**Who needs it**
- Factories that load lathes and assembly cells by robot, handling round parts. They run and repair their own machines, so downtime and spare parts matter to them.
- The product is a three-jaw self-centring pneumatic gripper for a robot's wrist. It grips from outside or inside a bore.

**Performance**
- Travel: 10 mm per jaw
- Closing force: 677 N per jaw at 6 bar, gripping 10 mm above the finger faces; opening force no less
- Static load on each jaw: 1,350 N along the gripper's axis, either way, and a moment of 58.5 N m from long fingers
- Full stroke within 0.15 s at 6 bar
- Repeats within 0.1 mm on the same part

**Size and mass**
- Height to the finger faces: 70 mm at most
- Inside a 140 mm circle with the jaws open, without air fittings
- 1.7 kg at most, without fingers

**Must fit**
- Robot plate: three M6 screws, equally spaced on a 90 mm circle, and two 5 mm dowels opposite each other on that circle, each 30° from a screw
- Fingers: two M6 screws 20 mm apart, a 6 mm dowel midway and an 8 mm cross key
- Air: filtered, 2 to 8 bar, G1/8 fittings; the cell has its own valve
- Position switches: round magnetic type, 4 mm

**Environment and service**
- 5 to 60 °C, IP40
- Seals and worn parts are changed on the customer's bench with ordinary hand tools

**Business**
- 500 a year
- Works cost: €400 at most
- We are a mid-sized maker of pneumatic equipment. We and our regular suppliers cover casting, plastics and rubber moulding, sheet metal, machining, grinding, extrusion, forging, heat treatment, plating and welding.

**Design reasoning**

## What the force asks of the cylinder

Three jaws at 677 N need 2,031 N. I allow 17% for friction, so the closing thrust must be about 2,450 N at 6 bar.

- With a 24 mm rod, a 76 mm bore gives π/4 × (76² − 24²) × 0.6 = 2,450 N, or 817 N per jaw.
- A 75 mm bore gives 2,379 N, or 658 N per jaw after friction. That is too little.
- Opening uses the full bore: 2,722 N. Air on both sides therefore serves both ways of gripping.
- At 8 bar the thrust is 3,630 N opening and 3,270 N closing. An uneven workpiece can put all of it on one jaw.

## Turning piston travel into jaw travel

| Choice | Option | At the brief's limits | Result |
|---|---|---|---|
| Jaw drive | 45° wedges | friction of 0.1 leaves (1 − 0.1)/(1 + 0.1) = 82%, or 668 N before guide losses | too weak |
| | 30° wedges | 10/tan 30° = 17.3 mm of piston travel, 7.3 mm more height | uses up the 70 mm |
| | elbow levers | 10 mm of piston travel, about 10% lost at mid-stroke | chosen |
| Piston | flat-topped disc under the rod's guide | at least 7.5 mm taller: 70 mm or more in all | no slack |
| | dished disc round the guide | 62.5 mm in all | chosen |
| Piston and rod | one piece of hardened stainless | magnetic steel shorts the switch magnets | rejected |
| | aluminium disc, steel rod | one more screw and O-ring | chosen |
| Switch grooves | milled into round bar | undercut cutter, two long cuts per body | dearer |
| | extruded into the bar's profile | about 30 m of profile a year | chosen for cost |

Each lever has two 13 mm arms at a right angle. It swings 22.6° to either side of upright. Both tips move 13 × sin 22.6° = 5 mm each way from the middle, so jaw and piston travel are equal throughout.

With friction of 0.1, the pin takes 0.1 × √2 × 3.2/13 = 3.5% and each tip about 3% at mid-stroke. The total reaches about 12% at the ends, which leaves the guides and seals only 5 to 7%. The guides alone take more: with the grip 22 mm above the lever's tip and 37 mm between the jaw's supports at full opening, they cost 2 × 0.1 × 22/37 = 12% of the grip. That leaves 817 × 0.88/1.12 = 642 N closing, before the seals. Grease and ground faces therefore matter.

## Keeping the stack short

A 40 mm boss hangs 8.5 mm from the cylinder's roof. It guides the rod, carries its seal and dips into the piston's dish. The rod runs directly in the body's 24 mm hole; a bush would add cost and diameter.

The rod's head is no wider than its shaft, so the piston goes in from below. The lever tips then slide under the head into an 8 mm wide neck. The end of the screw's 6 mm thread reaches into the 13 mm neck, so in closing it sees 3,270/104 = 31 MPa. If one lever takes everything at 10.5 mm from the axis, bending adds 167 MPa.

One M6 screw joins disc and rod. At 12 N m it clamps with about 12/(0.2 × 0.006) = 10 kN, three times the closing thrust.

A 6 mm hex socket in the rod's head takes the key that holds the rod; a plain head would need a collet on the customer's bench. It is 3.3 mm deep, like the screw's own 5 mm socket, which takes the same 12 N m. Its pilot hole ends 0.4 mm above the neck, and its corners stay 3 mm inside the neck's edge, so the overhang that carries the levers is whole. If one lever takes everything, its 8 mm width of overhang sees 3,270 × 4/(8 × 5.5²/6) = 324 MPa. Hardened 420 yields above 1,000 MPa.

The opening stroke ends on a rubber washer, with 0.8 mm left before the piston's rim would meet the boss's root radius. The closing stroke ends on the end cap.

## Pivots without pressed pins

Each lever turns on a bought dowel of 6.35 × 19.05 mm. Closing presses it into a half-round cradle in the body. Opening lifts it against two inserts, which the cover holds down with 0.02 mm of play. Nothing is pressed in, so a worn pin or lever lifts out.

At 8 bar the inserts push up with 3,630 N together. Three jaws pulled up add 3 × 1,350 N. Nine M6 screws share 7.7 kN, or 0.85 kN each on average, before the finger moments.

## Holding the jaws down

Each jaw's foot, 21.92 × 6.93 mm, slides in a 22 × 7 mm guide, and the cover laps over its shoulders. Roller guides would run more freely, but the cost aim decides for plain ones. The feet run inward under the cover to lengthen their hold, and their pointed noses nest when closed.

## Pieces and how they are made

At 500 a year I cut the metal pieces from profile, bar and plate. Only the profile and the rubber washer need a die or mould.

| Piece | Material | Process | What it asks of the shape |
|---|---|---|---|
| Body | aluminium 6061-T6 | sawn profile, turned, milled, hard anodised | switch grooves run full length |
| Cover | stainless steel 420 | laser-cut blank, milled, hardened, ground | flat underside |
| Jaw | stainless steel 420 | milled, hardened, ground | work from two sides |
| Lever | alloy steel 42CrMo4 | milled, hardened, bore ground | flat outline |
| Pin insert | alloy steel 42CrMo4 | milled from heat-treated bar | round back and leg |
| Piston | aluminium 7075-T6 | turned, milled | round; seats open upward |
| Piston rod | stainless steel 420 | turned, hex broached, hardened, ground | round but for the hex, which needs a pilot hole |
| End cap | aluminium 6061-T6 | turned | all round |
| Bumper washer | rubber NBR, 90 Shore A | moulded | open grooves on both faces |

Aluminium for the body, the largest piece, keeps the mass down.

Bought parts are the dowels, screws, O-rings, profiled piston seal, 78 mm circlip, four disc magnets, label and the check valves in the box.

## Air and switches

Both ports are G1/8 and lie side by side, 30° apart. The lower one opens the jaws and the upper one closes them. Each continues as a 3 mm passage. A full opening stroke in 0.15 s moves 45 cm³, or 43 m/s through 7.1 mm², far below the speed of sound.

Two pilot-operated check valves come in the box, with tees and tubes for their pilot air. Each may be 15 mm across at its seat, to suit the port's face, and 22 mm across its body, as the lower port lies 11.3 mm above the robot plate. Each may weigh 80 g.

There are no wires inside. The magnets sit in the piston's rim and face two grooves for 4 mm switches. A pin from the piston into the roof keeps them aligned.

## Assembly and bench repair

1. Seat the rod seal. Build the piston with its magnets, pin, seal, rod and washer, and push it in from below.
2. Fit the end cap and circlip.
3. From above, lower each lever and slide its tip into the neck. Lay its pin in the side channel and push it through the bore.
4. Add the inserts, greased jaws, cover and nine screws.

Repair starts with the hand vents of both check valves, as they trap air in the cylinder. It needs a screwdriver, two hex keys and circlip pliers. To part the rod from the piston, a 6 mm key holds the rod's head while a 5 mm key turns the screw. The levers hold the rod, so a piston seal change starts with the cover.

## Check against the brief

| Target | Verdict |
|---|---|
| 10 mm per jaw | missed before the washer gives: nominally 10 mm, but 0.2 mm of tip play comes off, which leaves 9.8 mm. The washer's give adds a little when opening; the washer must be at least 0.2 mm thinner, and the travel then tested |
| 677 N closing, opening no less | closing missed at friction of 0.1: 642 N, against 713 N opening, both before the seals. It needs 83% efficiency, so friction must come down to 0.07 or the bore must grow; then to be tested |
| 1,350 N along the axis | to be tested: 0.85 kN per cover screw |
| 58.5 N m | to be tested: about 500 MPa estimated in the jaw |
| 0.15 s | to be tested, with the check valves fitted |
| 0.1 mm repeat | to be tested |
| 70 mm height | met: 62.5 mm |
| 140 mm circle | met: 126 mm with jaws open |
| 1.7 kg | met by estimate without the valves: 1.4 to 1.5 kg. With both check valves it may reach 1.66 kg, before tees and tubes, so the full set must be weighed and lighter valves chosen if it is over |
| Robot, finger, air and switch fits | met but for the key: three M6 screws and two 5 mm dowels on 90 mm; finger screws 20 mm apart with a 6 mm dowel; G1/8; 4.2 mm grooves for the switches. The 8 mm key slot still needs a plus tolerance, as the general ±0.1 mm can leave it too narrow |
| 5 to 60 °C, IP40 | to be tested |
| Bench repair | met: hand tools do it all, as the hex socket in the rod's head spares the collet |
| €400 | not costed, so suppliers' prices must be gathered before release; served by the extruded grooves, plain guides, bushless rod and bought pivot pins |

Trade-offs and weak spots:

- Without its check valves, the gripper loses its grip when the air is vented. There is no spring. A falling workpiece can hurt someone, so one of the valves in the box must be screwed into each port before use. Each is opened by the other line's pressure and has a hand vent for bench work. The valves add cost and slow the exhaust, so before release their holding time and the 0.15 s have to be tested together. Like the air fittings, they aren't in the model.
- Most of the rod's head leaves its guide hole near full opening. Only 0.7 mm of its band is still guided there, so uneven grips at that end need testing.
- At full opening the jaw's nose keeps little of the guide floor. I estimate 48 MPa under the rated moment; wear of the anodised floor there needs a cycle test.
- Fingers longer than the rated grip point lose force in the guides. There are no wipers.
- The rim under the circlip's groove is 2 mm high, lower than the standard's. It sees 3,730/(π × 81 × 2) = 7 MPa in shear. The switch grooves leave 0.9 mm of wall behind the circlip's groove, where the stress is still to be worked out.

design.py (build123d, millimetres) builds the pieces and their assembly, and ends with product, the parts list, where each made piece names the folder of its shop programs. Its other words: bodies: what moves as one, the first standing still; joins: how the copies of a body hold; joints: a tree, each at 0 in the pose drawn; flexible: thin and springy; stops: copies that meet at the end of a range; loops: pins that close a linkage; order: each copy with the way it comes from, and how far; show: about six seconds of the product at work; stands: false if it is held, hung or bolted down; mounted: what a wall, door or bench holds; along: threaded on before the wire is fixed; yearly: how many are made in a year; spec: the ratings, loads, sizes and flows of such a product; drives: what moves each axis; tools: tool points with their payload; tolerances: datums, sizes and fits that matter, by piece.

FILE: design.py
"""Three-jaw self-centring pneumatic gripper, size 100: one piston, three elbow levers, three jaws. Drawn closed."""
from math import asin, cos, degrees, radians, sin, sqrt, tan

from build123d import *


# Layout: the first jaw lies along +X of body, cover and piston; angles count from it
YAW = -30
JAW_ANGLES = (0, 120, 240)
MOUNT_ANGLES = (60, 180, 300)
STROKE = 10
EDGE = 0.3
LEAD_IN = 0.5
RAMP_W, RAMP_H = 0.5, 0.9  # the 30 degree lead-in on each edge that a seal passes
ROOT_R, BLEND_R = 0.8, 2.3  # small and large radii in loaded corners
DRILL_POINT = 140

# Body: its fitting sizes hold with the hard anodising on
BODY_D, BODY_H, COAT = 100, 55.5, 0.025
GUIDE_W, GUIDE_H = 22, 7
GUIDE_Z = BODY_H - GUIDE_H
MOUNT_R, MOUNT_D, MOUNT_MOUTH = 45, 6.4, 6.8  # three M6 screws on a 90 mm circle
RECESS_W, RECESS_DEPTH = 12, 5.5
DOWEL_ANGLES, DOWEL_D, DOWEL_DEPTH = (90, 270), 5, 10  # for ISO 8734 dowels of 5 mm
SENSOR_ANGLES = (42, -42)
SENSOR_DEPTH, SENSOR_D, SENSOR_NECK = 8.6, 4.2, 3.2  # C-slot for 4 mm round magnetic switches
SENSOR_MOUTH_W, SENSOR_MOUTH_DEPTH, SENSOR_LIP_R = 6.2, 3.5, 0.4
SENSOR_R = BODY_D / 2 - SENSOR_DEPTH + SENSOR_D / 2

# Cylinder
BORE_D, ROOF_Z = 76, 30
ROD_D = 24
BOSS_D, BOSS_Z = 40, 21.5  # guides the rod and carries its seal
CORD, CORD_GROOVE_W = 2, 2.65  # O-rings of rod and cap
ROD_SEAL_ID, ROD_GROOVE_D, ROD_GROOVE_Z = 23.5, 27.3, 25.2
MOUTH_D, CAP_BORE_D, CAP_STOP_Z = 78, 77, 5.5  # the ramp from mouth to seat stops the cap's flange
RELIEF_Z, RELIEF_H = 9.7, 3.2  # as wide as the mouth: the lower passage ends here, clear of both seals
CONE_Z, CONE_H = RELIEF_Z + RELIEF_H, 1.7  # leads the piston seal in
RING_GROOVE_D, RING_GROOVE_W, RING_Z = 81, 2.65, 2  # DIN 472 groove for a 78 mm bore; its rim is lower than the standard's
PORTS = {"open": (165, RELIEF_Z + RELIEF_H / 2), "close": (195, ROOF_Z)}  # angle and height
PORT_D, PORT_PITCH, PORT_DEPTH = 9.728, 0.907, 7  # G1/8 to ISO 228
PORT_CORE_D, PORT_CORE_DEPTH = 8.8, 8.5
PORT_FACE_D, PORT_FACE_R = 15, 49.3
PASSAGE_D, PASSAGE_END_R = 3, 34

# Levers, their pins and pockets
ARM, TIP_SEAT, TIP_D, LEVER_REACH = 13, 8, 7.9, 15.3
HUB_D, WAIST_R, LEVER_W = 12, 5.5, 8
PIVOT_R, PIVOT_Z = 22.5, 38.5
PIN_D, PIN_L, PIN_TAPER = 6.35, 19.05, 0.8  # ASME B18.8.2 dowel of 1/4 x 3/4 inch, the size of the ball mill that cuts its seats
LEVER_BORE_D, SEAT_D = PIN_D + 0.02, PIN_D + 0.01
SWING = degrees(asin(STROKE / 2 / ARM))  # to each side of upright
LEVER_SIDE_PLAY, POCKET_W = 0.2, 8.6
POCKET_START_R, POCKET_END_R, POCKET_Z = 2, 37, 31.5
WELL_END_R, WELL_Z, WELL_CORNER = 18.8, 29, 2.8  # room for the inner tip as it slides under the rod's head
CROSS_W, CROSS_SPAN = 8, 31  # the inserts' slot down to the pin's axis, between the centres of its ends
CHANNEL_W, CHANNEL_END = 6.6, 24  # the pin's round cradle runs on to one side, where the pin is laid in
LEG_HOLE_D, LEG_HOLE_Z = 6.1, 33  # at both ends of the inserts' slot

# Pin insert, the upper half of the pin's seat: heights count from the pin's axis
INSERT_W, INSERT_PLAY = CROSS_W - 0.06, 0.02
INSERT_H = BODY_H - PIVOT_Z - INSERT_PLAY
TONGUE_END, TONGUE_H, SKIRT_Z = LEVER_W / 2 + LEVER_SIDE_PLAY, 8, 0.5
SADDLE_END = 9.2  # the saddle's round end stops the pin endwise
LEG_D, LEG_H = 6, 5.2  # locates the insert
POST_FACE = GUIDE_W / 2 + 0.4

# Jaw: lengths count from its locating hole
JAW_R = 36.5
JAW_L, JAW_W, JAW_H = 32, 14, 14
FOOT_W, FOOT_H, FOOT_CORNER = GUIDE_W - 0.08, GUIDE_H - 0.07, 3
NOSE_X, NOSE_W, NOSE_ANGLE = -33.5, 7, 60  # the three noses nest when closed
SCOOP_X, SCOOP_R, SCOOP_H = -43, 12.2, 3  # a cone under the nose that clears the rod's head
KEY_W, KEY_DEPTH = 8, 3
FINGER_PITCH, FINGER_THREAD_DEPTH, FINGER_CORE_DEPTH = 20, 9, 11  # for M6 finger screws
LOCATOR_D, LOCATOR_DEPTH = 6, 6  # for an ISO 8734 dowel of 6 mm
SOCKET_X = PIVOT_R - STROKE / 2 - JAW_R
SOCKET_L, SOCKET_DEPTH, SOCKET_CORNER = 11.8, 5.7, 1.7  # takes the lever's tip

# Cover and its screws
COVER_D, COVER_T, COVER_CHAMFER, SEAM = 99.6, 5.5, 1.2, 0.4
WINDOW_W, WINDOW_END_R, WINDOW_CORNER = 14.6, 17.5, 3
FLANK_UNDERCUT = 1  # a chamfer under each window's flanks, past the unground root of the jaw's pads
END_UNDERCUT, END_UNDERCUT_L = 1.8, 10  # a wider one under each window's end, for the blend of the closed jaw
SCALLOP_ANGLES, SCALLOP_HALF, NOTCH_ANGLE = (60, 300), 23.2, 180
OUTER_SCREW_R, OUTER_SCREW_ANGLE, INNER_SCREW_R = 42, 24, 20
M6, M6_CORE, M6_CLEAR, M6_MOUTH = 6, 5, 6.6, 6.6
SINK_D = 12.1
SCREW_L, HEAD_D, HEAD_LAND = 16, 11, 0.5  # DIN 965 M6 x 16
PHILLIPS_D, PHILLIPS_WING, PHILLIPS_DEPTH = 6.8, 1.1, 3.3  # recess H3
SCREW_THREAD_DEPTH, SCREW_CORE_DEPTH = 12.5, 15.5
SCREW_Z = BODY_H + COVER_T - (SINK_D - HEAD_D) / 2 + HEAD_LAND

# End cap and retaining ring: heights count from the cap's seat on the ring
RING_T, RING_BACK_W, RING_END_W, RING_LUG_W = 2.5, 6.6, 3.6, 8.5  # DIN 472 78 x 2.5
RING_GAP, RING_LUG, RING_EYE_D = 11, 14, 3  # half the gap and a lug, in degrees
CAP_Z = RING_Z + RING_T
CAP_D, CAP_T = CAP_BORE_D - 0.1, 5.5
CAP_FLANGE_D, CAP_FLANGE_T = MOUTH_D - 0.1, 0.8  # upside down, the cap stops on it and covers the ring's groove
CAP_FLOOR_D, CAP_DISH_DEPTH = 48, 6
CAP_BELLY_D, CAP_BELLY_ROOT_D, CAP_BELLY_H = 54, 59, 3.5  # clears the ring's lugs when pliers close it
CAP_SEAL_ID, CAP_GROOVE_D, CAP_GROOVE_Z = 73, 73.8, 1.85

# Piston, of aluminium so that it doesn't short the magnets: heights count from its underside
PISTON_Z = CAP_Z + CAP_T - CAP_DISH_DEPTH
PISTON_D = BORE_D - 0.3  # only its seal touches the bore
WEB_D, WEB_T, RIM_Z, RIM_TOP = 46, 5, 7, 15
DISH_D, SPIGOT_D = 42, 16.98  # the spigot centres the rod
SEAL_GROOVE_D, SEAL_GROOVE_W, SEAL_Z = 70, 3, 12.1
SEAL_ID, SEAL_H, SEAL_W = 69.6, 3.5, 2.6  # profiled pneumatic seal
SEAL_HEEL, SEAL_WAIST, SEAL_BEAD_D = 1.2, 1.4, 1.8
VENT_ANGLE, VENT_D, VENT_DEPTH = 90, 3.2, 0.3  # lets air in beside the seal's waist; the bead stands clear of it
ROD_SCREW_L, COUNTERBORE_D, COUNTERBORE_DEPTH = 20, 11, 6.5  # ISO 4762 M6 x 20
SOCKET_HEAD_D, SOCKET_HEAD_H, HEX_AF, HEX_DEPTH = 10, 6, 5, 3.3
MAGNET_R, MAGNET_D, MAGNET_T = 28, 12, 2  # neodymium N35
MAGNET_SEAT_D, MAGNET_SEAT_DEPTH = MAGNET_D + 0.2, 2 * MAGNET_T + 0.2
GUIDE_PIN_ANGLE, GUIDE_PIN_D, GUIDE_PIN_L = 180, 4, 20
GUIDE_SEAT_D, GUIDE_SEAT_DEPTH, GUIDE_CORE_D, GUIDE_CORE_DEPTH = 3.97, 5.5, 3.8, 6.2  # a press fit for the m6 pin
GUIDE_HOLE_D, GUIDE_HOLE_DEPTH = 4.3, 15.5

# Piston rod: heights count from its foot
ROD_Z = PISTON_Z + WEB_T
ROD_FIT_D = ROD_D - 0.04
NECK_Z = PIVOT_Z - STROKE / 2 - ROD_Z
NECK_LOW, NECK_HIGH = NECK_Z - TIP_SEAT / 2, NECK_Z + TIP_SEAT / 2
NECK_D, NECK_ROOT_R = 13, 1.5
BAND_H, HEAD_CHAMFER = 3.5, 1.1  # the head's band is the rod's upper guide
ROD_TOP = NECK_HIGH + BAND_H + RAMP_H + HEAD_CHAMFER
CUP_D, CUP_DEPTH, CUP_MOUTH, CUP_ROOT_R = 17, RIM_TOP - WEB_T + 0.5, 0.9, 0.5  # fits the piston's spigot
SPIGOT_SEAL_ID, SPIGOT_CORD = 17, 1.5
CUP_GROOVE_D, CUP_GROOVE_W, CUP_GROOVE_Z = 19.4, 2, 5
ROD_THREAD_DEPTH, ROD_CORE_DEPTH = 12.5, 15.5  # from the cup's floor
HOLD_AF, HOLD_DEPTH = 6, 3.3  # hex socket in the head, for the key that holds the rod
HOLD_CORE_D, HOLD_CORE_DEPTH, HOLD_MOUTH = 6.1, 4, 7.1  # its pilot hole, which ends above the neck

# Bumper washer, 90 Shore A: it gives about 0.4 mm at 8 bar, and the piston's rim has 1 mm to the roof
BUMPER_OD, BUMPER_ID = 40, 23
BUMPER_T = BOSS_Z - STROKE - ROD_Z
BUMPER_GROOVES, BUMPER_GROOVE_W, BUMPER_GROOVE_DEPTH = 4, 4, 0.7

# Label
LABEL_W, LABEL_H, LABEL_T, LABEL_CORNER, LABEL_Z = 28, 15, 0.1, 1.5, 3.5

ON_BASE = (Align.CENTER, Align.CENTER, Align.MIN)


def polar(radius, angle):
    return radius * cos(radians(angle)), radius * sin(radians(angle))


def turned(angles):
    return Locations(*[Rot(0, 0, a) for a in angles])


def point_height(d):
    return d / 2 / tan(radians(DRILL_POINT / 2))


def drilled(*steps, mouth=0.0, point=True):
    """A hole from z = 0 downward: (diameter, depth) of each step, a 90 degree mouth, and the drill's point."""
    outline, top = [(0, 0)], 0
    if mouth:
        outline.append((mouth / 2, 0))
        top = (mouth - steps[0][0]) / 2
    for d, depth in steps:
        outline += [(d / 2, -top), (d / 2, -depth)]
        top = depth
    outline.append((0, -top - (point_height(steps[-1][0]) if point else 0)))
    with BuildPart(mode=Mode.PRIVATE) as hole:
        with BuildSketch(Plane.XZ):
            Polygon(*outline[::-1], align=None)
        revolve(axis=Axis.Z)
    return hole.part


def slot_with_lead_in(length, width, depth):
    """A round-ended slot along X, from z = 0 downward, with a chamfered mouth."""
    with BuildPart(mode=Mode.PRIVATE) as slot:
        with BuildSketch():
            SlotOverall(length + 2 * EDGE, width + 2 * EDGE)
        extrude(amount=-EDGE, taper=45)
        with BuildSketch():
            SlotOverall(length, width)
        extrude(amount=-depth)
    return slot.part


def pin_seat(start, end):
    """The round seat of a pivot pin, along X, between the centres of its ball ends."""
    with BuildPart(mode=Mode.PRIVATE) as seat:
        with BuildSketch(), Locations(((start + end) / 2, 0)):
            SlotCenterToCenter(end - start, SEAT_D)
            split(bisect_by=Plane.XZ)
        revolve(axis=Axis.X)
    return seat.part


def corners_at(sketch, *points):
    return [min(sketch.vertices(), key=lambda v: (Vector(v) - Vector(*p)).length) for p in points]


SCREW_PLACES = [polar(OUTER_SCREW_R, a + side * OUTER_SCREW_ANGLE) for a in JAW_ANGLES for side in (-1, 1)]
SCREW_PLACES += [polar(INNER_SCREW_R, a) for a in MOUNT_ANGLES]
MOUNT_PLACES = [polar(MOUNT_R, a) for a in MOUNT_ANGLES]
DOWEL_PLACES = [polar(MOUNT_R, a) for a in DOWEL_ANGLES]
MAGNET_PLACES = [polar(MAGNET_R, a) for a in SENSOR_ANGLES]
GUIDE_PIN_PLACE = polar(MAGNET_R, GUIDE_PIN_ANGLE)
FINGER_PLACES = [(side * FINGER_PITCH / 2, 0) for side in (-1, 1)]


def sensor_groove():
    """A C-slot that opens toward +X, past the wall."""
    floor = BODY_D / 2 - SENSOR_MOUTH_DEPTH
    with BuildSketch(mode=Mode.PRIVATE) as groove:
        with Locations((SENSOR_R, 0)):
            Circle(SENSOR_D / 2)
            Rectangle(SENSOR_DEPTH, SENSOR_NECK, align=(Align.MIN, Align.CENTER))
        with Locations((BODY_D / 2, 0)):
            Rectangle(2 * SENSOR_MOUTH_DEPTH, SENSOR_MOUTH_W)
        fillet(groove.vertices().filter_by_position(Axis.X, SENSOR_R + 0.1, floor + 0.1), SENSOR_LIP_R)
    return groove.sketch


def make_body():
    r, rod, bore, mouth, seat = BODY_D / 2, ROD_D / 2, BORE_D / 2, MOUTH_D / 2, CAP_BORE_D / 2
    ring_top, seal_top = RING_Z + RING_GROOVE_W, ROD_GROOVE_Z + CORD_GROOVE_W
    with BuildPart() as body:
        # Barrel, with rod hole, rod seal groove, cylinder bore, relief, cap seat and ring groove
        with BuildSketch(Plane.XZ) as section:
            Polygon(
                (mouth + RAMP_W, 0), (r - EDGE, 0), (r, EDGE), (r, BODY_H - EDGE), (r - EDGE, BODY_H), (rod, BODY_H),
                (rod, seal_top), (ROD_GROOVE_D / 2, seal_top), (ROD_GROOVE_D / 2, ROD_GROOVE_Z), (rod, ROD_GROOVE_Z),
                (rod, BOSS_Z + EDGE), (rod + EDGE, BOSS_Z), (BOSS_D / 2, BOSS_Z), (BOSS_D / 2, ROOF_Z), (bore, ROOF_Z),
                (bore, CONE_Z + CONE_H), (mouth, CONE_Z), (mouth, RELIEF_Z), (seat, RELIEF_Z - LEAD_IN),
                (seat, CAP_STOP_Z + RAMP_H), (mouth, CAP_STOP_Z), (mouth, ring_top + EDGE), (mouth + EDGE, ring_top),
                (RING_GROOVE_D / 2, ring_top), (RING_GROOVE_D / 2, RING_Z), (mouth, RING_Z), (mouth, RAMP_H), align=None)
            fillet(corners_at(section, (BOSS_D / 2, ROOF_Z)), BLEND_R)
        revolve(axis=Axis.Z)
        # Jaw guides, with a lead-in along their top edges
        half = GUIDE_W / 2
        for a in JAW_ANGLES:
            with BuildSketch(Plane.YZ.rotated((0, 0, a))):
                Polygon((-half, GUIDE_Z), (half, GUIDE_Z), (half, BODY_H - EDGE), (half + EDGE, BODY_H),
                        (-half - EDGE, BODY_H), (-half, BODY_H - EDGE), align=None)
            extrude(amount=r, mode=Mode.SUBTRACT)
        # Lever pockets and their wells
        pocket = slot_with_lead_in(POCKET_END_R - POCKET_START_R, POCKET_W, GUIDE_Z - POCKET_Z)
        with turned(JAW_ANGLES), Locations(((POCKET_START_R + POCKET_END_R) / 2, 0, GUIDE_Z)):
            add(pocket, mode=Mode.SUBTRACT)
        with BuildSketch(Plane.XY.offset(WELL_Z)):
            with turned(JAW_ANGLES), Locations((WELL_END_R / 2, 0)):
                RectangleRounded(WELL_END_R, POCKET_W, WELL_CORNER)
        extrude(amount=POCKET_Z - WELL_Z, mode=Mode.SUBTRACT)
        # Across each pocket: the inserts' slot and the holes for their legs
        cross_slot = slot_with_lead_in(CROSS_SPAN + CROSS_W, CROSS_W, BODY_H - PIVOT_Z)
        with turned(JAW_ANGLES), Locations((PIVOT_R, 0, BODY_H)):
            add(cross_slot, rotation=(0, 0, 90), mode=Mode.SUBTRACT)
        with turned(JAW_ANGLES), Locations(*[(PIVOT_R, side * CROSS_SPAN / 2, LEG_HOLE_Z) for side in (-1, 1)]):
            Cylinder(LEG_HOLE_D / 2, PIVOT_Z - LEG_HOLE_Z, align=ON_BASE, mode=Mode.SUBTRACT)
        # The pin's channel and cradle
        with BuildSketch(Plane.XY.offset(PIVOT_Z)):
            with turned(JAW_ANGLES), Locations((PIVOT_R, CHANNEL_END / 2)):
                SlotCenterToCenter(CHANNEL_END, CHANNEL_W, rotation=90)
        extrude(amount=BODY_H - PIVOT_Z, mode=Mode.SUBTRACT)
        cradle = pin_seat(-CROSS_SPAN / 2, CHANNEL_END)
        with turned(JAW_ANGLES), Locations((PIVOT_R, 0, PIVOT_Z)):
            add(cradle, rotation=(0, 0, 90), mode=Mode.SUBTRACT)
        # Recesses and holes for the mounting screws
        with BuildSketch(Plane.XY.offset(BODY_H)):
            with turned(MOUNT_ANGLES), Locations((MOUNT_R + RECESS_W / 2, 0)):
                SlotCenterToCenter(RECESS_W, RECESS_W)
        extrude(amount=-RECESS_DEPTH, mode=Mode.SUBTRACT)
        with Locations(Plane.XY.offset(BODY_H - RECESS_DEPTH)), Locations(*MOUNT_PLACES):
            CounterSinkHole(MOUNT_D / 2, MOUNT_MOUTH / 2, counter_sink_angle=90)
        # Sensor grooves
        with BuildSketch(), turned(SENSOR_ANGLES):
            add(sensor_groove())
        extrude(amount=BODY_H, mode=Mode.SUBTRACT)
        # Threads for the cover screws
        screw_hole = drilled((M6, SCREW_THREAD_DEPTH), (M6_CORE, SCREW_CORE_DEPTH), mouth=M6_MOUTH)
        with Locations(*[(x, y, BODY_H) for x, y in SCREW_PLACES]):
            add(screw_hole, mode=Mode.SUBTRACT)
        # Dowel holes in the base, and the guide pin's hole in the roof
        dowel_hole = drilled((DOWEL_D, DOWEL_DEPTH), (DOWEL_D - 0.2, DOWEL_DEPTH + 1), mouth=DOWEL_D + 2 * LEAD_IN)
        with Locations(*DOWEL_PLACES):
            add(dowel_hole, rotation=(180, 0, 0), mode=Mode.SUBTRACT)
        guide_hole = drilled((GUIDE_HOLE_D, GUIDE_HOLE_DEPTH), mouth=GUIDE_HOLE_D + 2 * LEAD_IN)
        with Locations((*GUIDE_PIN_PLACE, ROOF_Z)):
            add(guide_hole, rotation=(180, 0, 0), mode=Mode.SUBTRACT)
        # Air ports
        port = drilled((PORT_D, PORT_DEPTH), (PORT_CORE_D, PORT_CORE_DEPTH))
        passage = drilled((PASSAGE_D, PORT_FACE_R - PASSAGE_END_R))
        for angle, z in PORTS.values():
            with Locations(Plane((*polar(PORT_FACE_R, angle), z), z_dir=(*polar(1, angle), 0))):
                Cylinder(PORT_FACE_D / 2, r - PORT_FACE_R + 1, align=ON_BASE, mode=Mode.SUBTRACT)
                add(port, mode=Mode.SUBTRACT)
                add(passage, mode=Mode.SUBTRACT)
    return body.part


def cover_outline():
    with BuildSketch(mode=Mode.PRIVATE) as scallop:
        with BuildLine():
            inner = MOUNT_R - RECESS_W / 2
            arc = CenterArc((0, 0), inner, -SCALLOP_HALF, 2 * SCALLOP_HALF)
            Polyline(arc @ 1, polar(BODY_D, SCALLOP_HALF), polar(BODY_D, -SCALLOP_HALF), arc @ 0)
        make_face()
        fillet(scallop.vertices().group_by(Axis.X)[0], RECESS_W / 2)
    with BuildSketch(mode=Mode.PRIVATE) as outline:
        Circle(COVER_D / 2)
        with turned(JAW_ANGLES), Locations((WINDOW_END_R, 0)):
            RectangleRounded(BODY_D / 2, WINDOW_W, WINDOW_CORNER, align=(Align.MIN, Align.CENTER), mode=Mode.SUBTRACT)
        with turned([NOTCH_ANGLE]), Locations((MOUNT_R + RECESS_W / 2, 0)):
            SlotCenterToCenter(RECESS_W, RECESS_W, mode=Mode.SUBTRACT)
        with turned(SCALLOP_ANGLES):
            add(scallop.sketch, mode=Mode.SUBTRACT)
    return outline.sketch


def make_cover():
    with BuildPart() as cover:
        Cylinder(COVER_D / 2, COVER_T, align=ON_BASE)
        chamfer(cover.edges().sort_by(Axis.Z)[-1], COVER_CHAMFER)
        extrude(cover_outline(), amount=COVER_T, dir=(0, 0, 1), mode=Mode.INTERSECT)
        # The lower edge shows as a seam
        chamfer(cover.faces().sort_by(Axis.Z)[0].edges(), SEAM)
        # Undercuts round the windows, so that the cover bears only on the ground faces of the jaws
        for undercut, length in ((END_UNDERCUT, END_UNDERCUT_L), (FLANK_UNDERCUT, BODY_D / 2)):
            with BuildSketch(), turned(JAW_ANGLES), Locations((WINDOW_END_R - undercut + length / 2, 0)):
                RectangleRounded(length, WINDOW_W + 2 * undercut, WINDOW_CORNER + undercut)
            extrude(amount=undercut, taper=45, mode=Mode.SUBTRACT)
        with Locations(*[(x, y, COVER_T) for x, y in SCREW_PLACES]):
            CounterSinkHole(M6_CLEAR / 2, SINK_D / 2, counter_sink_angle=90)
    return cover.part


def foot_corners(half):
    """The outline of a jaw's foot of that half width, anticlockwise."""
    end = JAW_L / 2
    side = [(NOSE_X, -NOSE_W / 2), (NOSE_X + (half - NOSE_W / 2) / tan(radians(NOSE_ANGLE)), -half),
            (end - FOOT_CORNER + FOOT_W / 2 - half, -half), (end, FOOT_CORNER - FOOT_W / 2)]
    return side + [(x, -y) for x, y in reversed(side)]


def rooted(half, radius):
    """A section of the pads of that half width, with a radius at its root."""
    with BuildSketch(mode=Mode.PRIVATE) as section:
        Rectangle(2 * half, JAW_H, align=(Align.CENTER, Align.MIN))
        Rectangle(2 * JAW_R, FOOT_H, align=(Align.CENTER, Align.MIN))
        fillet(corners_at(section, (-half, FOOT_H), (half, FOOT_H)), radius)
    return section.sketch


def make_jaw():
    with BuildPart() as jaw:
        # Foot, with lead-ins on its flanks and a scoop that clears the rod's head
        with BuildSketch():
            Polygon(*foot_corners(FOOT_W / 2), align=None)
        extrude(amount=JAW_H)
        chamfer(jaw.edges().group_by(Axis.Z)[0].filter_by(Axis.X), EDGE)
        with Locations((SCOOP_X, 0)):
            Cone(SCOOP_R, SCOOP_R - SCOOP_H, SCOOP_H, align=ON_BASE, mode=Mode.SUBTRACT)
        # Finger pads, blended into the foot over the socket, with the cross slot between them
        for plane, section in ((Plane.YZ, rooted(JAW_W / 2, ROOT_R)), (Plane.XZ, rooted(JAW_L / 2, BLEND_R))):
            with BuildSketch(plane):
                add(section)
            extrude(amount=JAW_R, both=True, mode=Mode.INTERSECT)
        with BuildSketch(Plane.XZ), Locations((0, JAW_H)):
            RectangleRounded(KEY_W, 2 * KEY_DEPTH, ROOT_R)
        extrude(amount=JAW_W, both=True, mode=Mode.SUBTRACT)
        chamfer(jaw.edges().group_by(Axis.Z)[-1], EDGE)
        # Finger threads and locating hole
        finger_hole = drilled((M6, FINGER_THREAD_DEPTH), (M6_CORE, FINGER_CORE_DEPTH), mouth=M6_MOUTH)
        with Locations(*[(x, y, JAW_H) for x, y in FINGER_PLACES]):
            add(finger_hole, mode=Mode.SUBTRACT)
        locator = drilled((LOCATOR_D, LOCATOR_DEPTH), (LOCATOR_D - 0.2, LOCATOR_DEPTH + 1), mouth=LOCATOR_D + 2 * EDGE)
        with Locations((0, 0, JAW_H - KEY_DEPTH)):
            add(locator, mode=Mode.SUBTRACT)
        # Socket for the lever's tip
        with BuildSketch(), Locations((SOCKET_X, 0)):
            RectangleRounded(TIP_SEAT, SOCKET_L, SOCKET_CORNER)
        extrude(amount=SOCKET_DEPTH, mode=Mode.SUBTRACT)
        fillet(jaw.edges(Select.LAST).group_by(Axis.Z)[-1], ROOT_R)
        chamfer(jaw.faces().sort_by(Axis.Z)[0].inner_wires()[0].edges(), LEAD_IN)
    return jaw.part


def lever_outline():
    """Two equal arms along +X and +Y; each waist is tangent to a tip, and to the hub or the other tip."""
    hub, tip = HUB_D / 2, TIP_D / 2

    def crossing(from_pivot, from_tip):
        x = (from_pivot**2 - from_tip**2 + ARM**2) / (2 * ARM)
        return Vector(x, sqrt(from_pivot**2 - x**2))

    def below(p):
        return Vector(p.X, -p.Y)

    def swapped(p):
        return Vector(p.Y, p.X)

    centre = Vector(ARM, 0)
    back = below(crossing(hub + WAIST_R, tip + WAIST_R))
    crook = Vector(1, 1) * (ARM + sqrt(2 * (tip + WAIST_R) ** 2 - ARM**2)) / 2
    end = crossing(LEVER_REACH, tip)
    arm = [back.normalized() * hub, centre + (back - centre).normalized() * tip, below(end), end,
           centre + (crook - centre).normalized() * tip]
    points = arm + [swapped(p) for p in reversed(arm)]
    radii = [WAIST_R, -tip, -LEVER_REACH, -tip]
    with BuildSketch(mode=Mode.PRIVATE) as outline:
        with BuildLine():
            for a, b, radius in zip(points, points[1:], [*radii, WAIST_R, *reversed(radii)]):
                RadiusArc(a, b, radius)
            ThreePointArc(points[-1], polar(hub, 225), points[0])
        make_face()
    return outline.sketch


def make_lever():
    with BuildPart() as lever:
        extrude(lever_outline(), amount=LEVER_W / 2, both=True)
        Hole(LEVER_BORE_D / 2)
        chamfer(lever.edges().filter_by(GeomType.CIRCLE).filter_by(lambda e: abs(e.radius - LEVER_BORE_D / 2) < 0.01), EDGE)
    return lever.part


def make_pin_insert():
    """X runs along the pin's axis from its middle."""
    centre, back = CROSS_SPAN / 2, (CROSS_SPAN + INSERT_W) / 2
    with BuildPart() as insert:
        with BuildSketch(Plane.XZ):
            Polygon((TONGUE_END, SKIRT_Z), (back, SKIRT_Z), (back, INSERT_H), (POST_FACE, INSERT_H), (POST_FACE, TONGUE_H),
                    (TONGUE_END, TONGUE_H), align=None)
        extrude(amount=INSERT_W / 2, both=True)
        # Round back
        with BuildSketch():
            SlotCenterToCenter(CROSS_SPAN, INSERT_W)
        extrude(amount=INSERT_H, mode=Mode.INTERSECT)
        # Saddle over the pin
        add(pin_seat(0, SADDLE_END), mode=Mode.SUBTRACT)
        # Round leg, with a lead-in at its foot
        with Locations((centre, 0, -LEG_H)):
            Cylinder(LEG_D / 2, LEG_H + SKIRT_Z, align=ON_BASE)
        chamfer(insert.edges().group_by(Axis.Z)[0], LEAD_IN)
    return insert.part


def make_piston():
    r, groove, dish, spigot = PISTON_D / 2, SEAL_GROOVE_D / 2, DISH_D / 2, SPIGOT_D / 2
    low, high = SEAL_Z - SEAL_GROOVE_W / 2, SEAL_Z + SEAL_GROOVE_W / 2
    with BuildPart() as piston:
        # Dished disc, with the spigot for the rod
        with BuildSketch(Plane.XZ) as section:
            Polygon(
                (0, 0), (WEB_D / 2, 0), (WEB_D / 2 + RIM_Z, RIM_Z), (r - LEAD_IN, RIM_Z), (r, RIM_Z + LEAD_IN),
                (r, low), (groove, low), (groove, high), (r, high), (r, RIM_TOP - EDGE), (r - EDGE, RIM_TOP),
                (dish + EDGE, RIM_TOP), (dish, RIM_TOP - EDGE), (dish, WEB_T), (spigot, WEB_T),
                (spigot, RIM_TOP - RAMP_H), (spigot - RAMP_W, RIM_TOP), (0, RIM_TOP), align=None)
            fillet(corners_at(section, (dish, WEB_T), (spigot, WEB_T)), ROOT_R)
        revolve(axis=Axis.Z)
        screw_hole = drilled((COUNTERBORE_D, COUNTERBORE_DEPTH), (M6_CLEAR, RIM_TOP), point=False)
        add(screw_hole, rotation=(180, 0, 0), mode=Mode.SUBTRACT)
        # Magnet seats, the guide pin's seat and the vent through both lands
        magnet_seat = drilled((MAGNET_SEAT_D, MAGNET_SEAT_DEPTH), mouth=MAGNET_SEAT_D + 2 * EDGE, point=False)
        with Locations(*[(x, y, RIM_TOP) for x, y in MAGNET_PLACES]):
            add(magnet_seat, mode=Mode.SUBTRACT)
        guide_seat = drilled((GUIDE_SEAT_D, GUIDE_SEAT_DEPTH), (GUIDE_CORE_D, GUIDE_CORE_DEPTH), mouth=GUIDE_PIN_D + 2 * EDGE)
        with Locations((*GUIDE_PIN_PLACE, RIM_TOP)):
            add(guide_seat, mode=Mode.SUBTRACT)
        with BuildSketch(), turned([VENT_ANGLE]), Locations((r - VENT_DEPTH + VENT_D / 2, 0)):
            Circle(VENT_D / 2)
        extrude(amount=RIM_TOP, mode=Mode.SUBTRACT)
    return piston.part


def make_piston_rod():
    r, neck, band_top = ROD_FIT_D / 2, NECK_D / 2, NECK_HIGH + BAND_H
    with BuildPart() as rod:
        # Seal track, the neck that takes the levers' tips, and head
        with BuildSketch(Plane.XZ) as section:
            Polygon(
                (0, 0), (r - EDGE, 0), (r, EDGE), (r, NECK_LOW - RAMP_H), (r - RAMP_W, NECK_LOW), (neck, NECK_LOW),
                (neck, NECK_HIGH), (r - EDGE, NECK_HIGH), (r, NECK_HIGH + EDGE), (r, band_top), (r - RAMP_W, band_top + RAMP_H),
                (r - RAMP_W - HEAD_CHAMFER, ROD_TOP), (0, ROD_TOP), align=None)
            fillet(corners_at(section, (neck, NECK_LOW), (neck, NECK_HIGH)), NECK_ROOT_R)
        revolve(axis=Axis.Z)
        # Cup for the piston's spigot, with the screw's thread and the O-ring's groove
        cup = drilled((CUP_D, CUP_DEPTH), (M6, CUP_DEPTH + ROD_THREAD_DEPTH), (M6_CORE, CUP_DEPTH + ROD_CORE_DEPTH), mouth=CUP_D + 2 * CUP_MOUTH)
        add(cup, rotation=(180, 0, 0), mode=Mode.SUBTRACT)
        floor = rod.edges().filter_by(GeomType.CIRCLE).filter_by_position(Axis.Z, CUP_DEPTH, CUP_DEPTH)
        fillet(floor.sort_by(SortBy.RADIUS)[-1], CUP_ROOT_R)
        with Locations((0, 0, CUP_GROOVE_Z)):
            Cylinder(CUP_GROOVE_D / 2, CUP_GROOVE_W, align=ON_BASE, mode=Mode.SUBTRACT)
        # Hex socket in the head, broached into a pilot hole
        with BuildSketch(Plane.XY.offset(ROD_TOP)):
            RegularPolygon(HOLD_AF / 2, 6, major_radius=False)
        extrude(amount=-HOLD_DEPTH, mode=Mode.SUBTRACT)
        pilot = drilled((HOLD_CORE_D, HOLD_CORE_DEPTH), mouth=HOLD_MOUTH)
        with Locations((0, 0, ROD_TOP)):
            add(pilot, mode=Mode.SUBTRACT)
    return rod.part


def make_end_cap():
    r, flange, groove, top = CAP_D / 2, CAP_FLANGE_D / 2, CAP_GROOVE_D / 2, CAP_GROOVE_Z + CORD_GROOVE_W
    floor = CAP_T - CAP_DISH_DEPTH
    with BuildPart() as cap:
        with BuildSketch(Plane.XZ):
            Polygon(
                (0, -CAP_BELLY_H), (CAP_BELLY_D / 2, -CAP_BELLY_H), (CAP_BELLY_ROOT_D / 2, 0), (flange - EDGE, 0), (flange, EDGE),
                (flange, CAP_FLANGE_T), (r, CAP_FLANGE_T + RAMP_H), (r, CAP_GROOVE_Z), (groove, CAP_GROOVE_Z), (groove, top), (r, top),
                (r, CAP_T - EDGE), (r - EDGE, CAP_T), (CAP_FLOOR_D / 2 + CAP_DISH_DEPTH, CAP_T), (CAP_FLOOR_D / 2, floor), (0, floor), align=None)
        revolve(axis=Axis.Z)
    return cap.part


def make_bumper_washer():
    top, root = BUMPER_GROOVE_W / 2, BUMPER_GROOVE_W / 2 - BUMPER_GROOVE_DEPTH
    with BuildPart() as washer:
        Cylinder(BUMPER_OD / 2, BUMPER_T, align=ON_BASE)
        Hole(BUMPER_ID / 2)
        # Radial air grooves, staggered between the two faces
        for k in range(2 * BUMPER_GROOVES):
            face, floor = (0, BUMPER_GROOVE_DEPTH) if k % 2 else (BUMPER_T, BUMPER_T - BUMPER_GROOVE_DEPTH)
            with BuildSketch(Plane.YZ.rotated((0, 0, k * 180 / BUMPER_GROOVES))):
                Polygon((-top, face), (-root, floor), (root, floor), (top, face), align=None)
            extrude(amount=BUMPER_OD, dir=(*polar(1, k * 180 / BUMPER_GROOVES), 0), mode=Mode.SUBTRACT)
    return washer.part


def make_piston_seal():
    """At its free size: a heel, a waist, and one round bead that runs on the bore."""
    with BuildPart() as seal:
        with BuildSketch(Plane.XZ), Locations((SEAL_ID / 2, 0)):
            RectangleRounded(SEAL_HEEL, SEAL_W, SEAL_HEEL / 3, align=(Align.MIN, Align.CENTER))
            Rectangle(SEAL_H - SEAL_BEAD_D / 2, SEAL_WAIST, align=(Align.MIN, Align.CENTER))
            with Locations((SEAL_H - SEAL_BEAD_D / 2, 0)):
                Circle(SEAL_BEAD_D / 2)
        revolve(axis=Axis.Z)
    return seal.part


def make_o_ring(bore, cord):
    with BuildPart() as ring:
        Torus((bore + cord) / 2, cord / 2)
    return ring.part


def make_retaining_ring():
    r = RING_GROOVE_D / 2
    with BuildPart() as ring:
        with BuildSketch():
            Circle(r)
            with Locations(((RING_BACK_W - RING_END_W) / 2, 0)):
                Circle(r - (RING_BACK_W + RING_END_W) / 2, mode=Mode.SUBTRACT)
            lug_end = RING_GAP + RING_LUG
            Polygon(polar(r - 1, -lug_end - RING_GAP), polar(r - 1, 0), polar(r - 1, lug_end + RING_GAP),
                    polar(r - RING_LUG_W, lug_end), polar(r - RING_LUG_W, 0), polar(r - RING_LUG_W, -lug_end), align=None)
            Polygon((0, 0), polar(2 * r, -RING_GAP), polar(2 * r, RING_GAP), align=None, mode=Mode.SUBTRACT)
            with Locations(*[polar(r - RING_LUG_W / 2 - 0.5, side * (RING_GAP + RING_LUG / 2)) for side in (-1, 1)]):
                Circle(RING_EYE_D / 2, mode=Mode.SUBTRACT)
        extrude(amount=RING_T)
    return ring.part


def make_pivot_pin():
    r, end = PIN_D / 2, PIN_L / 2
    tip = r - PIN_TAPER * tan(radians(15))
    with BuildPart() as pin:
        with BuildSketch(Plane.XZ):
            Polygon((0, -end), (tip, -end), (r, PIN_TAPER - end), (r, end - PIN_TAPER), (tip, end), (0, end), align=None)
        revolve(axis=Axis.Z)
    return pin.part


def make_guide_pin():
    with BuildPart() as pin:
        Cylinder(GUIDE_PIN_D / 2, GUIDE_PIN_L, align=ON_BASE)
        chamfer(pin.edges().filter_by(GeomType.CIRCLE), GUIDE_PIN_D / 10)
    return pin.part


def make_magnet():
    with BuildPart() as magnet:
        Cylinder(MAGNET_D / 2, MAGNET_T, align=ON_BASE)
        chamfer(magnet.edges().filter_by(GeomType.CIRCLE), 0.15)
    return magnet.part


def make_rod_screw():
    with BuildPart() as screw:
        Cylinder(SOCKET_HEAD_D / 2, SOCKET_HEAD_H, align=ON_BASE)
        with Locations((0, 0, -ROD_SCREW_L)):
            Cylinder(M6 / 2, ROD_SCREW_L, align=ON_BASE)
        with BuildSketch(Plane.XY.offset(SOCKET_HEAD_H)):
            RegularPolygon(HEX_AF / 2, 6, major_radius=False)
        extrude(amount=-HEX_DEPTH, mode=Mode.SUBTRACT)
    return screw.part


SCREW_NECK = HEAD_LAND + (HEAD_D - M6) / 2


def make_cover_screw():
    with BuildPart() as screw:
        with BuildSketch(Plane.XZ):
            Polygon((0, -SCREW_L), (M6 / 2 - LEAD_IN, -SCREW_L), (M6 / 2, LEAD_IN - SCREW_L), (M6 / 2, -SCREW_NECK),
                    (HEAD_D / 2, -HEAD_LAND), (HEAD_D / 2, 0), (0, 0), align=None)
        revolve(axis=Axis.Z)
        # Cross recess: four wings round a tapered core
        for plane in (Plane.XZ, Plane.YZ):
            with BuildSketch(plane):
                Polygon((-PHILLIPS_D / 2, 0), (-PHILLIPS_WING, -PHILLIPS_DEPTH), (PHILLIPS_WING, -PHILLIPS_DEPTH), (PHILLIPS_D / 2, 0), align=None)
            extrude(amount=PHILLIPS_WING / 2, both=True, mode=Mode.SUBTRACT)
        for z, side in ((0, PHILLIPS_D / 2), (-PHILLIPS_DEPTH, PHILLIPS_WING)):
            with BuildSketch(Plane.XY.offset(z)):
                Rectangle(side, side, rotation=45)
        loft(mode=Mode.SUBTRACT)
    return screw.part


def make_label():
    """Blank film, as it lies on the wall."""
    r = BODY_D / 2
    chord = BODY_D * sin(LABEL_W / BODY_D)
    with BuildPart() as label:
        with BuildSketch():
            Circle(r + LABEL_T)
            Circle(r, mode=Mode.SUBTRACT)
        extrude(amount=LABEL_H)
        with BuildSketch(Plane.YZ):
            RectangleRounded(chord, LABEL_H, LABEL_CORNER, align=(Align.CENTER, Align.MIN))
        extrude(amount=BODY_D, mode=Mode.INTERSECT)
    return label.part

FRAME = Rot(0, 0, YAW)
ON_PISTON = FRAME * Pos(0, 0, PISTON_Z)
ON_ROD = FRAME * Pos(0, 0, ROD_Z)
STATIONS = [Rot(0, 0, YAW + a) for a in JAW_ANGLES]
PIVOT = Pos(PIVOT_R, 0, PIVOT_Z)
SCREW_TURNS = (50, 40, 5, 35, 20, 15, 25, 85, 45)

if __name__ == "__main__":
    jaw, lever, insert, screw, magnet = make_jaw(), make_lever(), make_pin_insert(), make_cover_screw(), make_magnet()
    pivot_pin = make_pivot_pin()
    assembly = Compound(children=[
        FRAME * make_body(),  # Body-1
        FRAME * Pos(0, 0, BODY_H) * make_cover(),  # Cover-1
        *[FRAME * Pos(x, y, SCREW_Z) * Rot(0, 0, t) * screw for (x, y), t in zip(SCREW_PLACES, SCREW_TURNS)],  # Cover screw
        *[s * Pos(JAW_R, 0, GUIDE_Z) * jaw for s in STATIONS],  # Jaw
        *[s * PIVOT * Rot(-90, 0, 0) * Rot(0, 0, 180 - SWING) * lever for s in STATIONS],  # Lever
        *[s * PIVOT * Rot(-90, 0, 0) * pivot_pin for s in STATIONS],  # Pivot pin
        *[s * PIVOT * Rot(0, 0, side) * insert for s in STATIONS for side in (90, -90)],  # Pin insert
        ON_PISTON * make_piston(),  # Piston-1
        ON_PISTON * Pos(0, 0, SEAL_Z) * make_piston_seal(),  # Piston seal-1
        ON_ROD * make_piston_rod(),  # Piston rod-1
        ON_ROD * Pos(0, 0, CUP_GROOVE_Z + CUP_GROOVE_W / 2) * make_o_ring(SPIGOT_SEAL_ID, SPIGOT_CORD),  # Spigot O-ring-1
        ON_PISTON * Pos(0, 0, COUNTERBORE_DEPTH) * Rot(180, 0, 0) * make_rod_screw(),  # Rod screw-1
        ON_ROD * make_bumper_washer(),  # Bumper washer-1
        *[ON_PISTON * Pos(x, y, RIM_TOP - MAGNET_SEAT_DEPTH + k * MAGNET_T) * magnet for k in range(2) for x, y in MAGNET_PLACES],  # Magnet
        ON_PISTON * Pos(*GUIDE_PIN_PLACE, RIM_TOP - GUIDE_SEAT_DEPTH) * make_guide_pin(),  # Guide pin-1
        FRAME * Pos(0, 0, ROD_GROOVE_Z + CORD_GROOVE_W / 2) * make_o_ring(ROD_SEAL_ID, CORD),  # Rod seal-1
        FRAME * Pos(0, 0, CAP_Z) * make_end_cap(),  # End cap-1
        FRAME * Pos(0, 0, CAP_Z + CAP_GROOVE_Z + CORD_GROOVE_W / 2) * make_o_ring(CAP_SEAL_ID, CORD),  # Cap O-ring-1
        FRAME * Pos(0, 0, RING_Z) * Rot(0, 0, NOTCH_ANGLE) * make_retaining_ring(),  # Retaining ring-1
        FRAME * Pos(0, 0, LABEL_Z) * make_label(),  # Label-1
    ])


def spot(radius, angle, z=0):
    """A point or direction of the product, from a radius, an angle on the body and a height."""
    return [*polar(radius, YAW + angle), z]


def on_guide(angle, x, y, z):
    """A point of the body, from its place along and across the guide at that angle."""
    return list(Vector(x, y, z).rotate(Axis.Z, angle))


UP, DOWN = [0, 0, 1], [0, 0, -1]
NUMBERED = list(enumerate(JAW_ANGLES, 1))
FINGER_REACH = 86  # where the closing force gives a jaw's rated 58.5 N m
LEVER_WAY = ((2.8, 0), (2, 1.8), (0, 25))  # outward and upward from its place: along the neck, round the head's edge, out of the pocket
PIN_SHIFT = (PIN_L + POCKET_W) / 2
ARM_RUN = ARM * cos(radians(SWING))
THRUST, PEAK_THRUST = 2450, 3260  # closing, at 6 and 8 bar
JAW_FORCE = 677  # closing at 6 bar, greased, gripping 10 mm over the pads; longer fingers lose some of it to friction in the guides

product = {
    "name": "Three-jaw self-centring pneumatic gripper, 76 mm bore",
    "yearly": 500,
    "pieces": {
        "Body": {"folder": "body", "material": "aluminium 6061-T6", "finish": "#3a3b3f anodised aluminium"},
        "Cover": {"folder": "cover", "material": "stainless steel 420", "finish": "blackened steel"},
        "Jaw": {"folder": "jaw", "material": "stainless steel 420", "finish": "stainless steel"},
        "Lever": {"folder": "lever", "material": "alloy steel 42CrMo4", "finish": "steel"},
        "Pin insert": {"folder": "pin_insert", "material": "alloy steel 42CrMo4", "finish": "blackened steel"},
        "Piston": {"folder": "piston", "material": "aluminium 7075-T6", "finish": "aluminium"},
        "Piston rod": {"folder": "piston_rod", "material": "stainless steel 420", "finish": "stainless steel"},
        "End cap": {"folder": "end_cap", "material": "aluminium 6061-T6", "finish": "aluminium"},
        "Bumper washer": {"folder": "bumper_washer", "material": "rubber NBR", "hardness": "90 Shore A", "finish": "black rubber"},
        "Cover screw": {"bought": "DIN 965 M6x16 countersunk cross-recess screw 8.8, thread lock", "material": "steel", "finish": "zinc steel",
                        "threads": [{"male": True, "d": M6, "pitch": 1, "from": [0, 0, -SCREW_NECK], "to": [0, 0, -SCREW_L]}]},
        "Rod screw": {"bought": f"ISO4762 M6x{ROD_SCREW_L} socket cap screw 12.9, thread lock", "material": "steel", "finish": "blackened steel",
                      "threads": [{"male": True, "d": M6, "pitch": 1, "from": [0, 0, 0], "to": [0, 0, -ROD_SCREW_L]}]},
        "Pivot pin": {"bought": f"ASME B18.8.2 hardened dowel pin {PIN_D} x {PIN_L}", "material": "steel", "finish": "steel"},
        "Guide pin": {"bought": f"ISO2338 {GUIDE_PIN_D}x{GUIDE_PIN_L}"},
        "Magnet": {"bought": f"MAGNET {MAGNET_D}x{MAGNET_T}"},
        "Piston seal": {"bought": f"double-acting pneumatic piston seal {BORE_D} x {SEAL_GROOVE_D} x {SEAL_W}, HNBR 80",
                        "material": "rubber NBR", "finish": "black rubber"},
        "Rod seal": {"bought": f"ORING {ROD_SEAL_ID}x{CORD}", "material": "rubber FKM"},
        "Spigot O-ring": {"bought": f"ORING {SPIGOT_SEAL_ID}x{SPIGOT_CORD}", "material": "rubber FKM"},
        "Cap O-ring": {"bought": f"ORING {CAP_SEAL_ID}x{CORD}", "material": "rubber NBR"},
        "Retaining ring": {"bought": "DIN 472 internal circlip 78 x 2.5", "material": "spring steel", "finish": "blackened steel", "flexible": True},
        "Label": {"bought": f"blank self-adhesive polyester label {LABEL_W} x {LABEL_H}", "material": "PET", "finish": "white plastic"},
    },
    "bodies": {
        "frame": ["Body-1"],
        "piston": ["Piston-1", "Piston rod-1", "Rod screw-1", "Spigot O-ring-1", "Piston seal-1", "Bumper washer-1", "Guide pin-1",
                   *[f"Magnet-{k}" for k in range(1, 5)]],
        **{f"lever {n}": [f"Lever-{n}"] for n, a in NUMBERED},
        **{f"jaw {n}": [f"Jaw-{n}"] for n, a in NUMBERED},
    },
    "joins": [
        ["Guide pin-1", "Piston-1", "press"],
        ["Bumper washer-1", "Piston rod-1", "press"],  # stretched over the rod
        *[[f"Magnet-{k}", "Piston-1", "glue"] for k in range(1, 5)],
        ["Label-1", "Body-1", "glue"],
    ],
    "joints": [
        {"name": "piston", "type": "slide", "on": "frame", "moves": "piston", "at": [0, 0, ROD_Z + NECK_Z], "axis": UP, "range": [0, STROKE]},
        *[{"name": f"lever {n}", "type": "hinge", "on": "frame", "moves": f"lever {n}", "at": spot(PIVOT_R, a, PIVOT_Z),
           "axis": spot(1, a + 90), "range": [0, 2 * SWING]} for n, a in NUMBERED],
        *[{"name": f"jaw {n}", "type": "slide", "on": "frame", "moves": f"jaw {n}", "at": spot(JAW_R, a, GUIDE_Z + FOOT_H / 2),
           "axis": spot(1, a), "range": [0, STROKE]} for n, a in NUMBERED],
    ],
    "loops": [
        *[{"between": ["piston", f"lever {n}"], "type": "slot", "at": spot(PIVOT_R - ARM_RUN, a, ROD_Z + NECK_Z),
           "axis": spot(1, a + 90), "along": spot(1, a)} for n, a in NUMBERED],
        *[{"between": [f"jaw {n}", f"lever {n}"], "type": "slot", "at": spot(JAW_R + SOCKET_X, a, PIVOT_Z + ARM_RUN),
           "axis": spot(1, a + 90), "along": UP} for n, a in NUMBERED],
    ],
    "stops": [
        {"joint": "piston", "at": 0, "between": ["Piston-1", "End cap-1"]},
        {"joint": "piston", "at": STROKE, "between": ["Bumper washer-1", "Body-1"]},
    ],
    # Supply: air at 2 to 8 bar from an outside 5/2 valve, through the two check valves from the box. The lower port opens, the upper one closes; there are no wires.
    "drives": [{"joint": "piston", "by": ["Body-1", "Piston-1"], "rated": THRUST, "peak": PEAK_THRUST, "speed": 91, "brake": False}],
    # No payload is rated: this is a twentieth of the whole grip, and all three jaws share it
    "tools": [{"on": "Jaw-1", "at": spot(JAW_R, 0, GUIDE_Z + JAW_H), "payload_kg": 10}],
    # Seals, bores, pins, tips and guides are greased as they go in: lithium grease NLGI 2 with EP additives, free of silicone and PTFE
    "order": [
        {"put": ["Body-1"]},
        {"put": ["Rod seal-1"], "from": DOWN, "travel": 35},
        {"group": "piston", "steps": [
            {"put": ["Piston-1"]},
            {"put": ["Magnet-1", "Magnet-2"], "from": UP, "travel": 15},
            {"put": ["Magnet-3", "Magnet-4"], "from": UP, "travel": 15},
            {"put": ["Guide pin-1"], "from": UP, "travel": 15},
            {"put": ["Piston seal-1"], "from": UP, "travel": 25},
            {"group": "rod", "steps": [{"put": ["Piston rod-1"]}, {"put": ["Spigot O-ring-1"], "from": DOWN, "travel": 15}]},
            {"put": ["@rod"], "from": UP, "travel": 30},
            {"put": ["Rod screw-1"], "from": DOWN, "travel": 30},  # 12 N m, with the rod held by a 6 mm key in its head
            {"put": ["Bumper washer-1"], "from": UP, "travel": 40},
        ]},
        {"put": ["@piston"], "from": DOWN, "travel": 50},
        {"group": "cap", "steps": [{"put": ["End cap-1"]}, {"put": ["Cap O-ring-1"], "from": UP, "travel": 10}]},
        {"put": ["@cap"], "from": DOWN, "travel": 20},
        {"put": ["Retaining ring-1"], "from": DOWN, "travel": 15},
        # Each lever is held by its upper tip while its pin is laid in the channel and pushed along the cradle through its bore
        *[step for n, a in NUMBERED for step in (
            {"put": [f"Lever-{n}"], "path": [spot(outward, a, upward) for outward, upward in LEVER_WAY]},
            {"put": [f"Pivot pin-{n}"], "path": [spot(PIN_SHIFT, a + 90), [0, 0, 25]]})],
        {"put": [f"Pin insert-{k}" for k in range(1, 7)], "from": UP, "travel": 25},
        {"put": [f"Jaw-{n}" for n, a in NUMBERED], "from": UP, "travel": 20},
        {"put": ["Cover-1"], "from": UP, "travel": 20},
        {"put": [f"Cover screw-{k}" for k in range(1, 10)], "from": UP, "travel": 25},
        {"put": ["Label-1"], "from": spot(1, 0), "travel": 15},
    ],
    "show": [
        {"move": {"piston": STROKE}, "seconds": 1.2},
        {"move": {"piston": STROKE * 0.4}, "seconds": 1},
        {"move": {"piston": STROKE}, "seconds": 0.8},
        {"move": {"piston": 0}, "seconds": 1.2},
        {"move": {"piston": STROKE}, "seconds": 0.9},
        {"move": {"piston": 0}, "seconds": 0.9},
    ],
    "tolerances": {
        "Body": {"general": "ISO 2768-mK", "datums": [[MOUNT_R, 0, 0], [BORE_D / 2, 0, PISTON_Z + RIM_TOP]], "features": [
            {"at": [0, 0, PISTON_Z + RIM_TOP], "d": BORE_D, "size": "H8", "ra": 0.4},
            {"at": [0, 0, BOSS_Z + 2], "d": ROD_D, "size": "H7", "position": 0.03, "ra": 0.4},
            {"at": [0, 0, ROD_GROOVE_Z + CORD_GROOVE_W / 2], "d": ROD_GROOVE_D, "size": "H9", "ra": 1.6},
            {"at": [0, 0, CAP_Z + CAP_GROOVE_Z + CORD_GROOVE_W / 2], "d": CAP_BORE_D, "size": "H8", "ra": 0.8},
            {"at": [0, 0, (RAMP_H + RING_Z) / 2], "d": MOUTH_D, "size": "H9"},
            {"at": [0, 0, RING_Z + RING_GROOVE_W / 2], "d": RING_GROOVE_D, "size": "H12"},
            *[{"at": [RING_GROOVE_D / 2 - 0.5, 0, z], "place": 0.04} for z in (RING_Z, RING_Z + RING_GROOVE_W)],
            {"at": [BOSS_D / 2 - 1, 0, BOSS_Z], "place": 0.05}, {"at": [MAGNET_R, 0, ROOF_Z], "place": 0.1},
            *[{"at": [x, y, DOWEL_DEPTH / 2], "d": DOWEL_D, "size": "H9", "position": 0.05} for x, y in DOWEL_PLACES],
            {"at": [*polar(BODY_D / 3, MOUNT_ANGLES[0]), BODY_H], "place": 0.025},
            *[{"at": on_guide(a, MOUNT_R, y, z), "place": 0.025} for a in JAW_ANGLES
              for y, z in ((0, GUIDE_Z), (GUIDE_W / 2, GUIDE_Z + 1), (-GUIDE_W / 2, GUIDE_Z + 1))],
            *[{"at": on_guide(a, PIVOT_R, -LEVER_W, PIVOT_Z - SEAT_D / 2), "size": "H8", "position": 0.04} for a in JAW_ANGLES],
            *[{"at": on_guide(a, PIVOT_R + side * CROSS_W / 2, -LEVER_W, PIVOT_Z + TONGUE_H / 2), "place": 0.02} for a in JAW_ANGLES for side in (-1, 1)],
            *[{"at": on_guide(a, PIVOT_R, side * CROSS_SPAN / 2, LEG_HOLE_Z + 1), "d": LEG_HOLE_D, "size": "H10", "position": 0.04}
              for a in JAW_ANGLES for side in (-1, 1)]]},
        "Jaw": {"general": "ISO 2768-fH", "datums": [[0, 0, 0], [0, FOOT_W / 2, FOOT_H / 2]], "features": [
            {"at": [0, 0, JAW_H - KEY_DEPTH - LOCATOR_DEPTH / 2], "d": LOCATOR_D, "size": "H8", "position": 0.05},
            {"at": [SOCKET_X, -FOOT_W / 2, FOOT_H / 2], "place": 0.01}, {"at": [SOCKET_X, 0, FOOT_H], "place": 0.01},
            *[{"at": [SOCKET_X + side * TIP_SEAT / 2, 0, SOCKET_DEPTH / 2], "place": 0.04} for side in (-1, 1)]]},
        "Lever": {"general": "ISO 2768-fH", "datums": [[ARM, 0, -LEVER_W / 2], [LEVER_BORE_D / 2, 0, 0]], "features": [
            {"at": [0, 0, 0], "d": LEVER_BORE_D, "size": "H7", "ra": 0.4},
            *[{"at": at, "d": TIP_D, "size": "h10", "position": 0.05} for at in ([ARM, 0, 0], [0, ARM, 0])]]},
        "Pin insert": {"general": "ISO 2768-fH", "datums": [[CROSS_SPAN / 2, 0, INSERT_H]], "features": [
            {"at": [TONGUE_END + 2, 0, SEAT_D / 2], "size": "H8", "position": 0.04},  # the saddle is gauged over a pin
            {"at": [CROSS_SPAN / 2, 0, -LEG_H / 2], "d": LEG_D, "size": "h9"},
            *[{"at": [TONGUE_END + 2, side * INSERT_W / 2, TONGUE_H / 2], "place": 0.02} for side in (-1, 1)]]},
        "Piston": {"general": "ISO 2768-fH", "datums": [[CUP_D / 2 + 2, 0, WEB_T], [SPIGOT_D / 2, 0, RIM_TOP - 3]], "features": [
            {"at": [0, 0, RIM_TOP - 3], "d": SPIGOT_D, "size": "h8", "ra": 1.6},
            {"at": [0, 0, RIM_Z + 2], "d": PISTON_D, "size": "h9", "position": 0.08},
            {"at": [0, 0, SEAL_Z], "d": SEAL_GROOVE_D, "size": "h9", "ra": 1.6},
            {"at": [WEB_D / 4, 0, 0], "place": 0.05},
            {"at": [*GUIDE_PIN_PLACE, RIM_TOP - GUIDE_SEAT_DEPTH / 2], "d": GUIDE_SEAT_D, "size": "H8"}]},
        "Piston rod": {"general": "ISO 2768-fH", "datums": [[CUP_D / 2 + 2, 0, 0], [ROD_FIT_D / 2, 0, CUP_DEPTH]], "features": [
            *[{"at": [0, 0, z], "d": ROD_FIT_D, "size": "h6", "ra": 0.2} for z in (CUP_DEPTH, NECK_HIGH + BAND_H / 2)],
            {"at": [0, 0, CUP_GROOVE_Z / 2], "d": CUP_D, "size": "H7", "position": 0.02},
            {"at": [0, 0, CUP_GROOVE_Z + CUP_GROOVE_W / 2], "d": CUP_GROOVE_D, "size": "H10", "ra": 1.6},
            *[{"at": [PIVOT_R - ARM, 0, z], "place": 0.02} for z in (NECK_LOW, NECK_HIGH)]]},
        "End cap": {"general": "ISO 2768-fH", "datums": [[CAP_GROOVE_D / 2, 0, 0]], "features": [
            {"at": [0, 0, CAP_T - 0.6], "d": CAP_D, "size": "h8"},
            {"at": [0, 0, (EDGE + CAP_FLANGE_T) / 2], "d": CAP_FLANGE_D, "size": "h9"},
            {"at": [0, 0, CAP_GROOVE_Z + CORD_GROOVE_W / 2], "d": CAP_GROOVE_D, "size": "h9", "ra": 1.6},
            {"at": [WEB_D / 4, 0, CAP_T - CAP_DISH_DEPTH], "place": 0.05}]},
    },
    "stands": False,
    "mounted": ["Body-1"],
    "spec": {
        "grams": 1360,
        "ip": 40,
        "celsius": [5, 60],
        "mates": [["Body-1", "G1/8"], ["Body-1", "PCD 90"], ["Jaw-1", "M6"]],
        # Each jaw has a third of the piston's thrust
        "work": [{"drive": "piston", "by": "fluid", "out": f"jaw {n}", "travel": STROKE, "newtons": JAW_FORCE, "rated": THRUST / 3} for n, a in NUMBERED],
        "loads": [{"on": "Jaw-1", "newtons": 1350, "way": UP, "at": spot(JAW_R, 0, GUIDE_Z + JAW_H)},
                  {"on": "Jaw-2", "newtons": 1350, "way": DOWN, "at": spot(JAW_R, 120, GUIDE_Z + JAW_H)},
                  {"on": "Jaw-3", "newtons": JAW_FORCE, "way": spot(1, 240), "at": spot(JAW_R, 240, GUIDE_Z + JAW_H + FINGER_REACH)},
                  {"in": "Body-1", "bar": 8}],
        "flows": [
            {"of": "air", "bar": 8, "in": spot(PORT_FACE_R - 2, *PORTS["open"]), "out": [0, 0, PISTON_Z + 1], "open": {"piston": STROKE / 2}, "bore": 2.5},
            {"of": "air", "bar": 8, "in": spot(PORT_FACE_R - 2, *PORTS["close"]), "out": spot(MAGNET_R, 0, ROOF_Z - 2), "open": {"piston": STROKE / 2}, "bore": 2.5},
        ],
    },
}
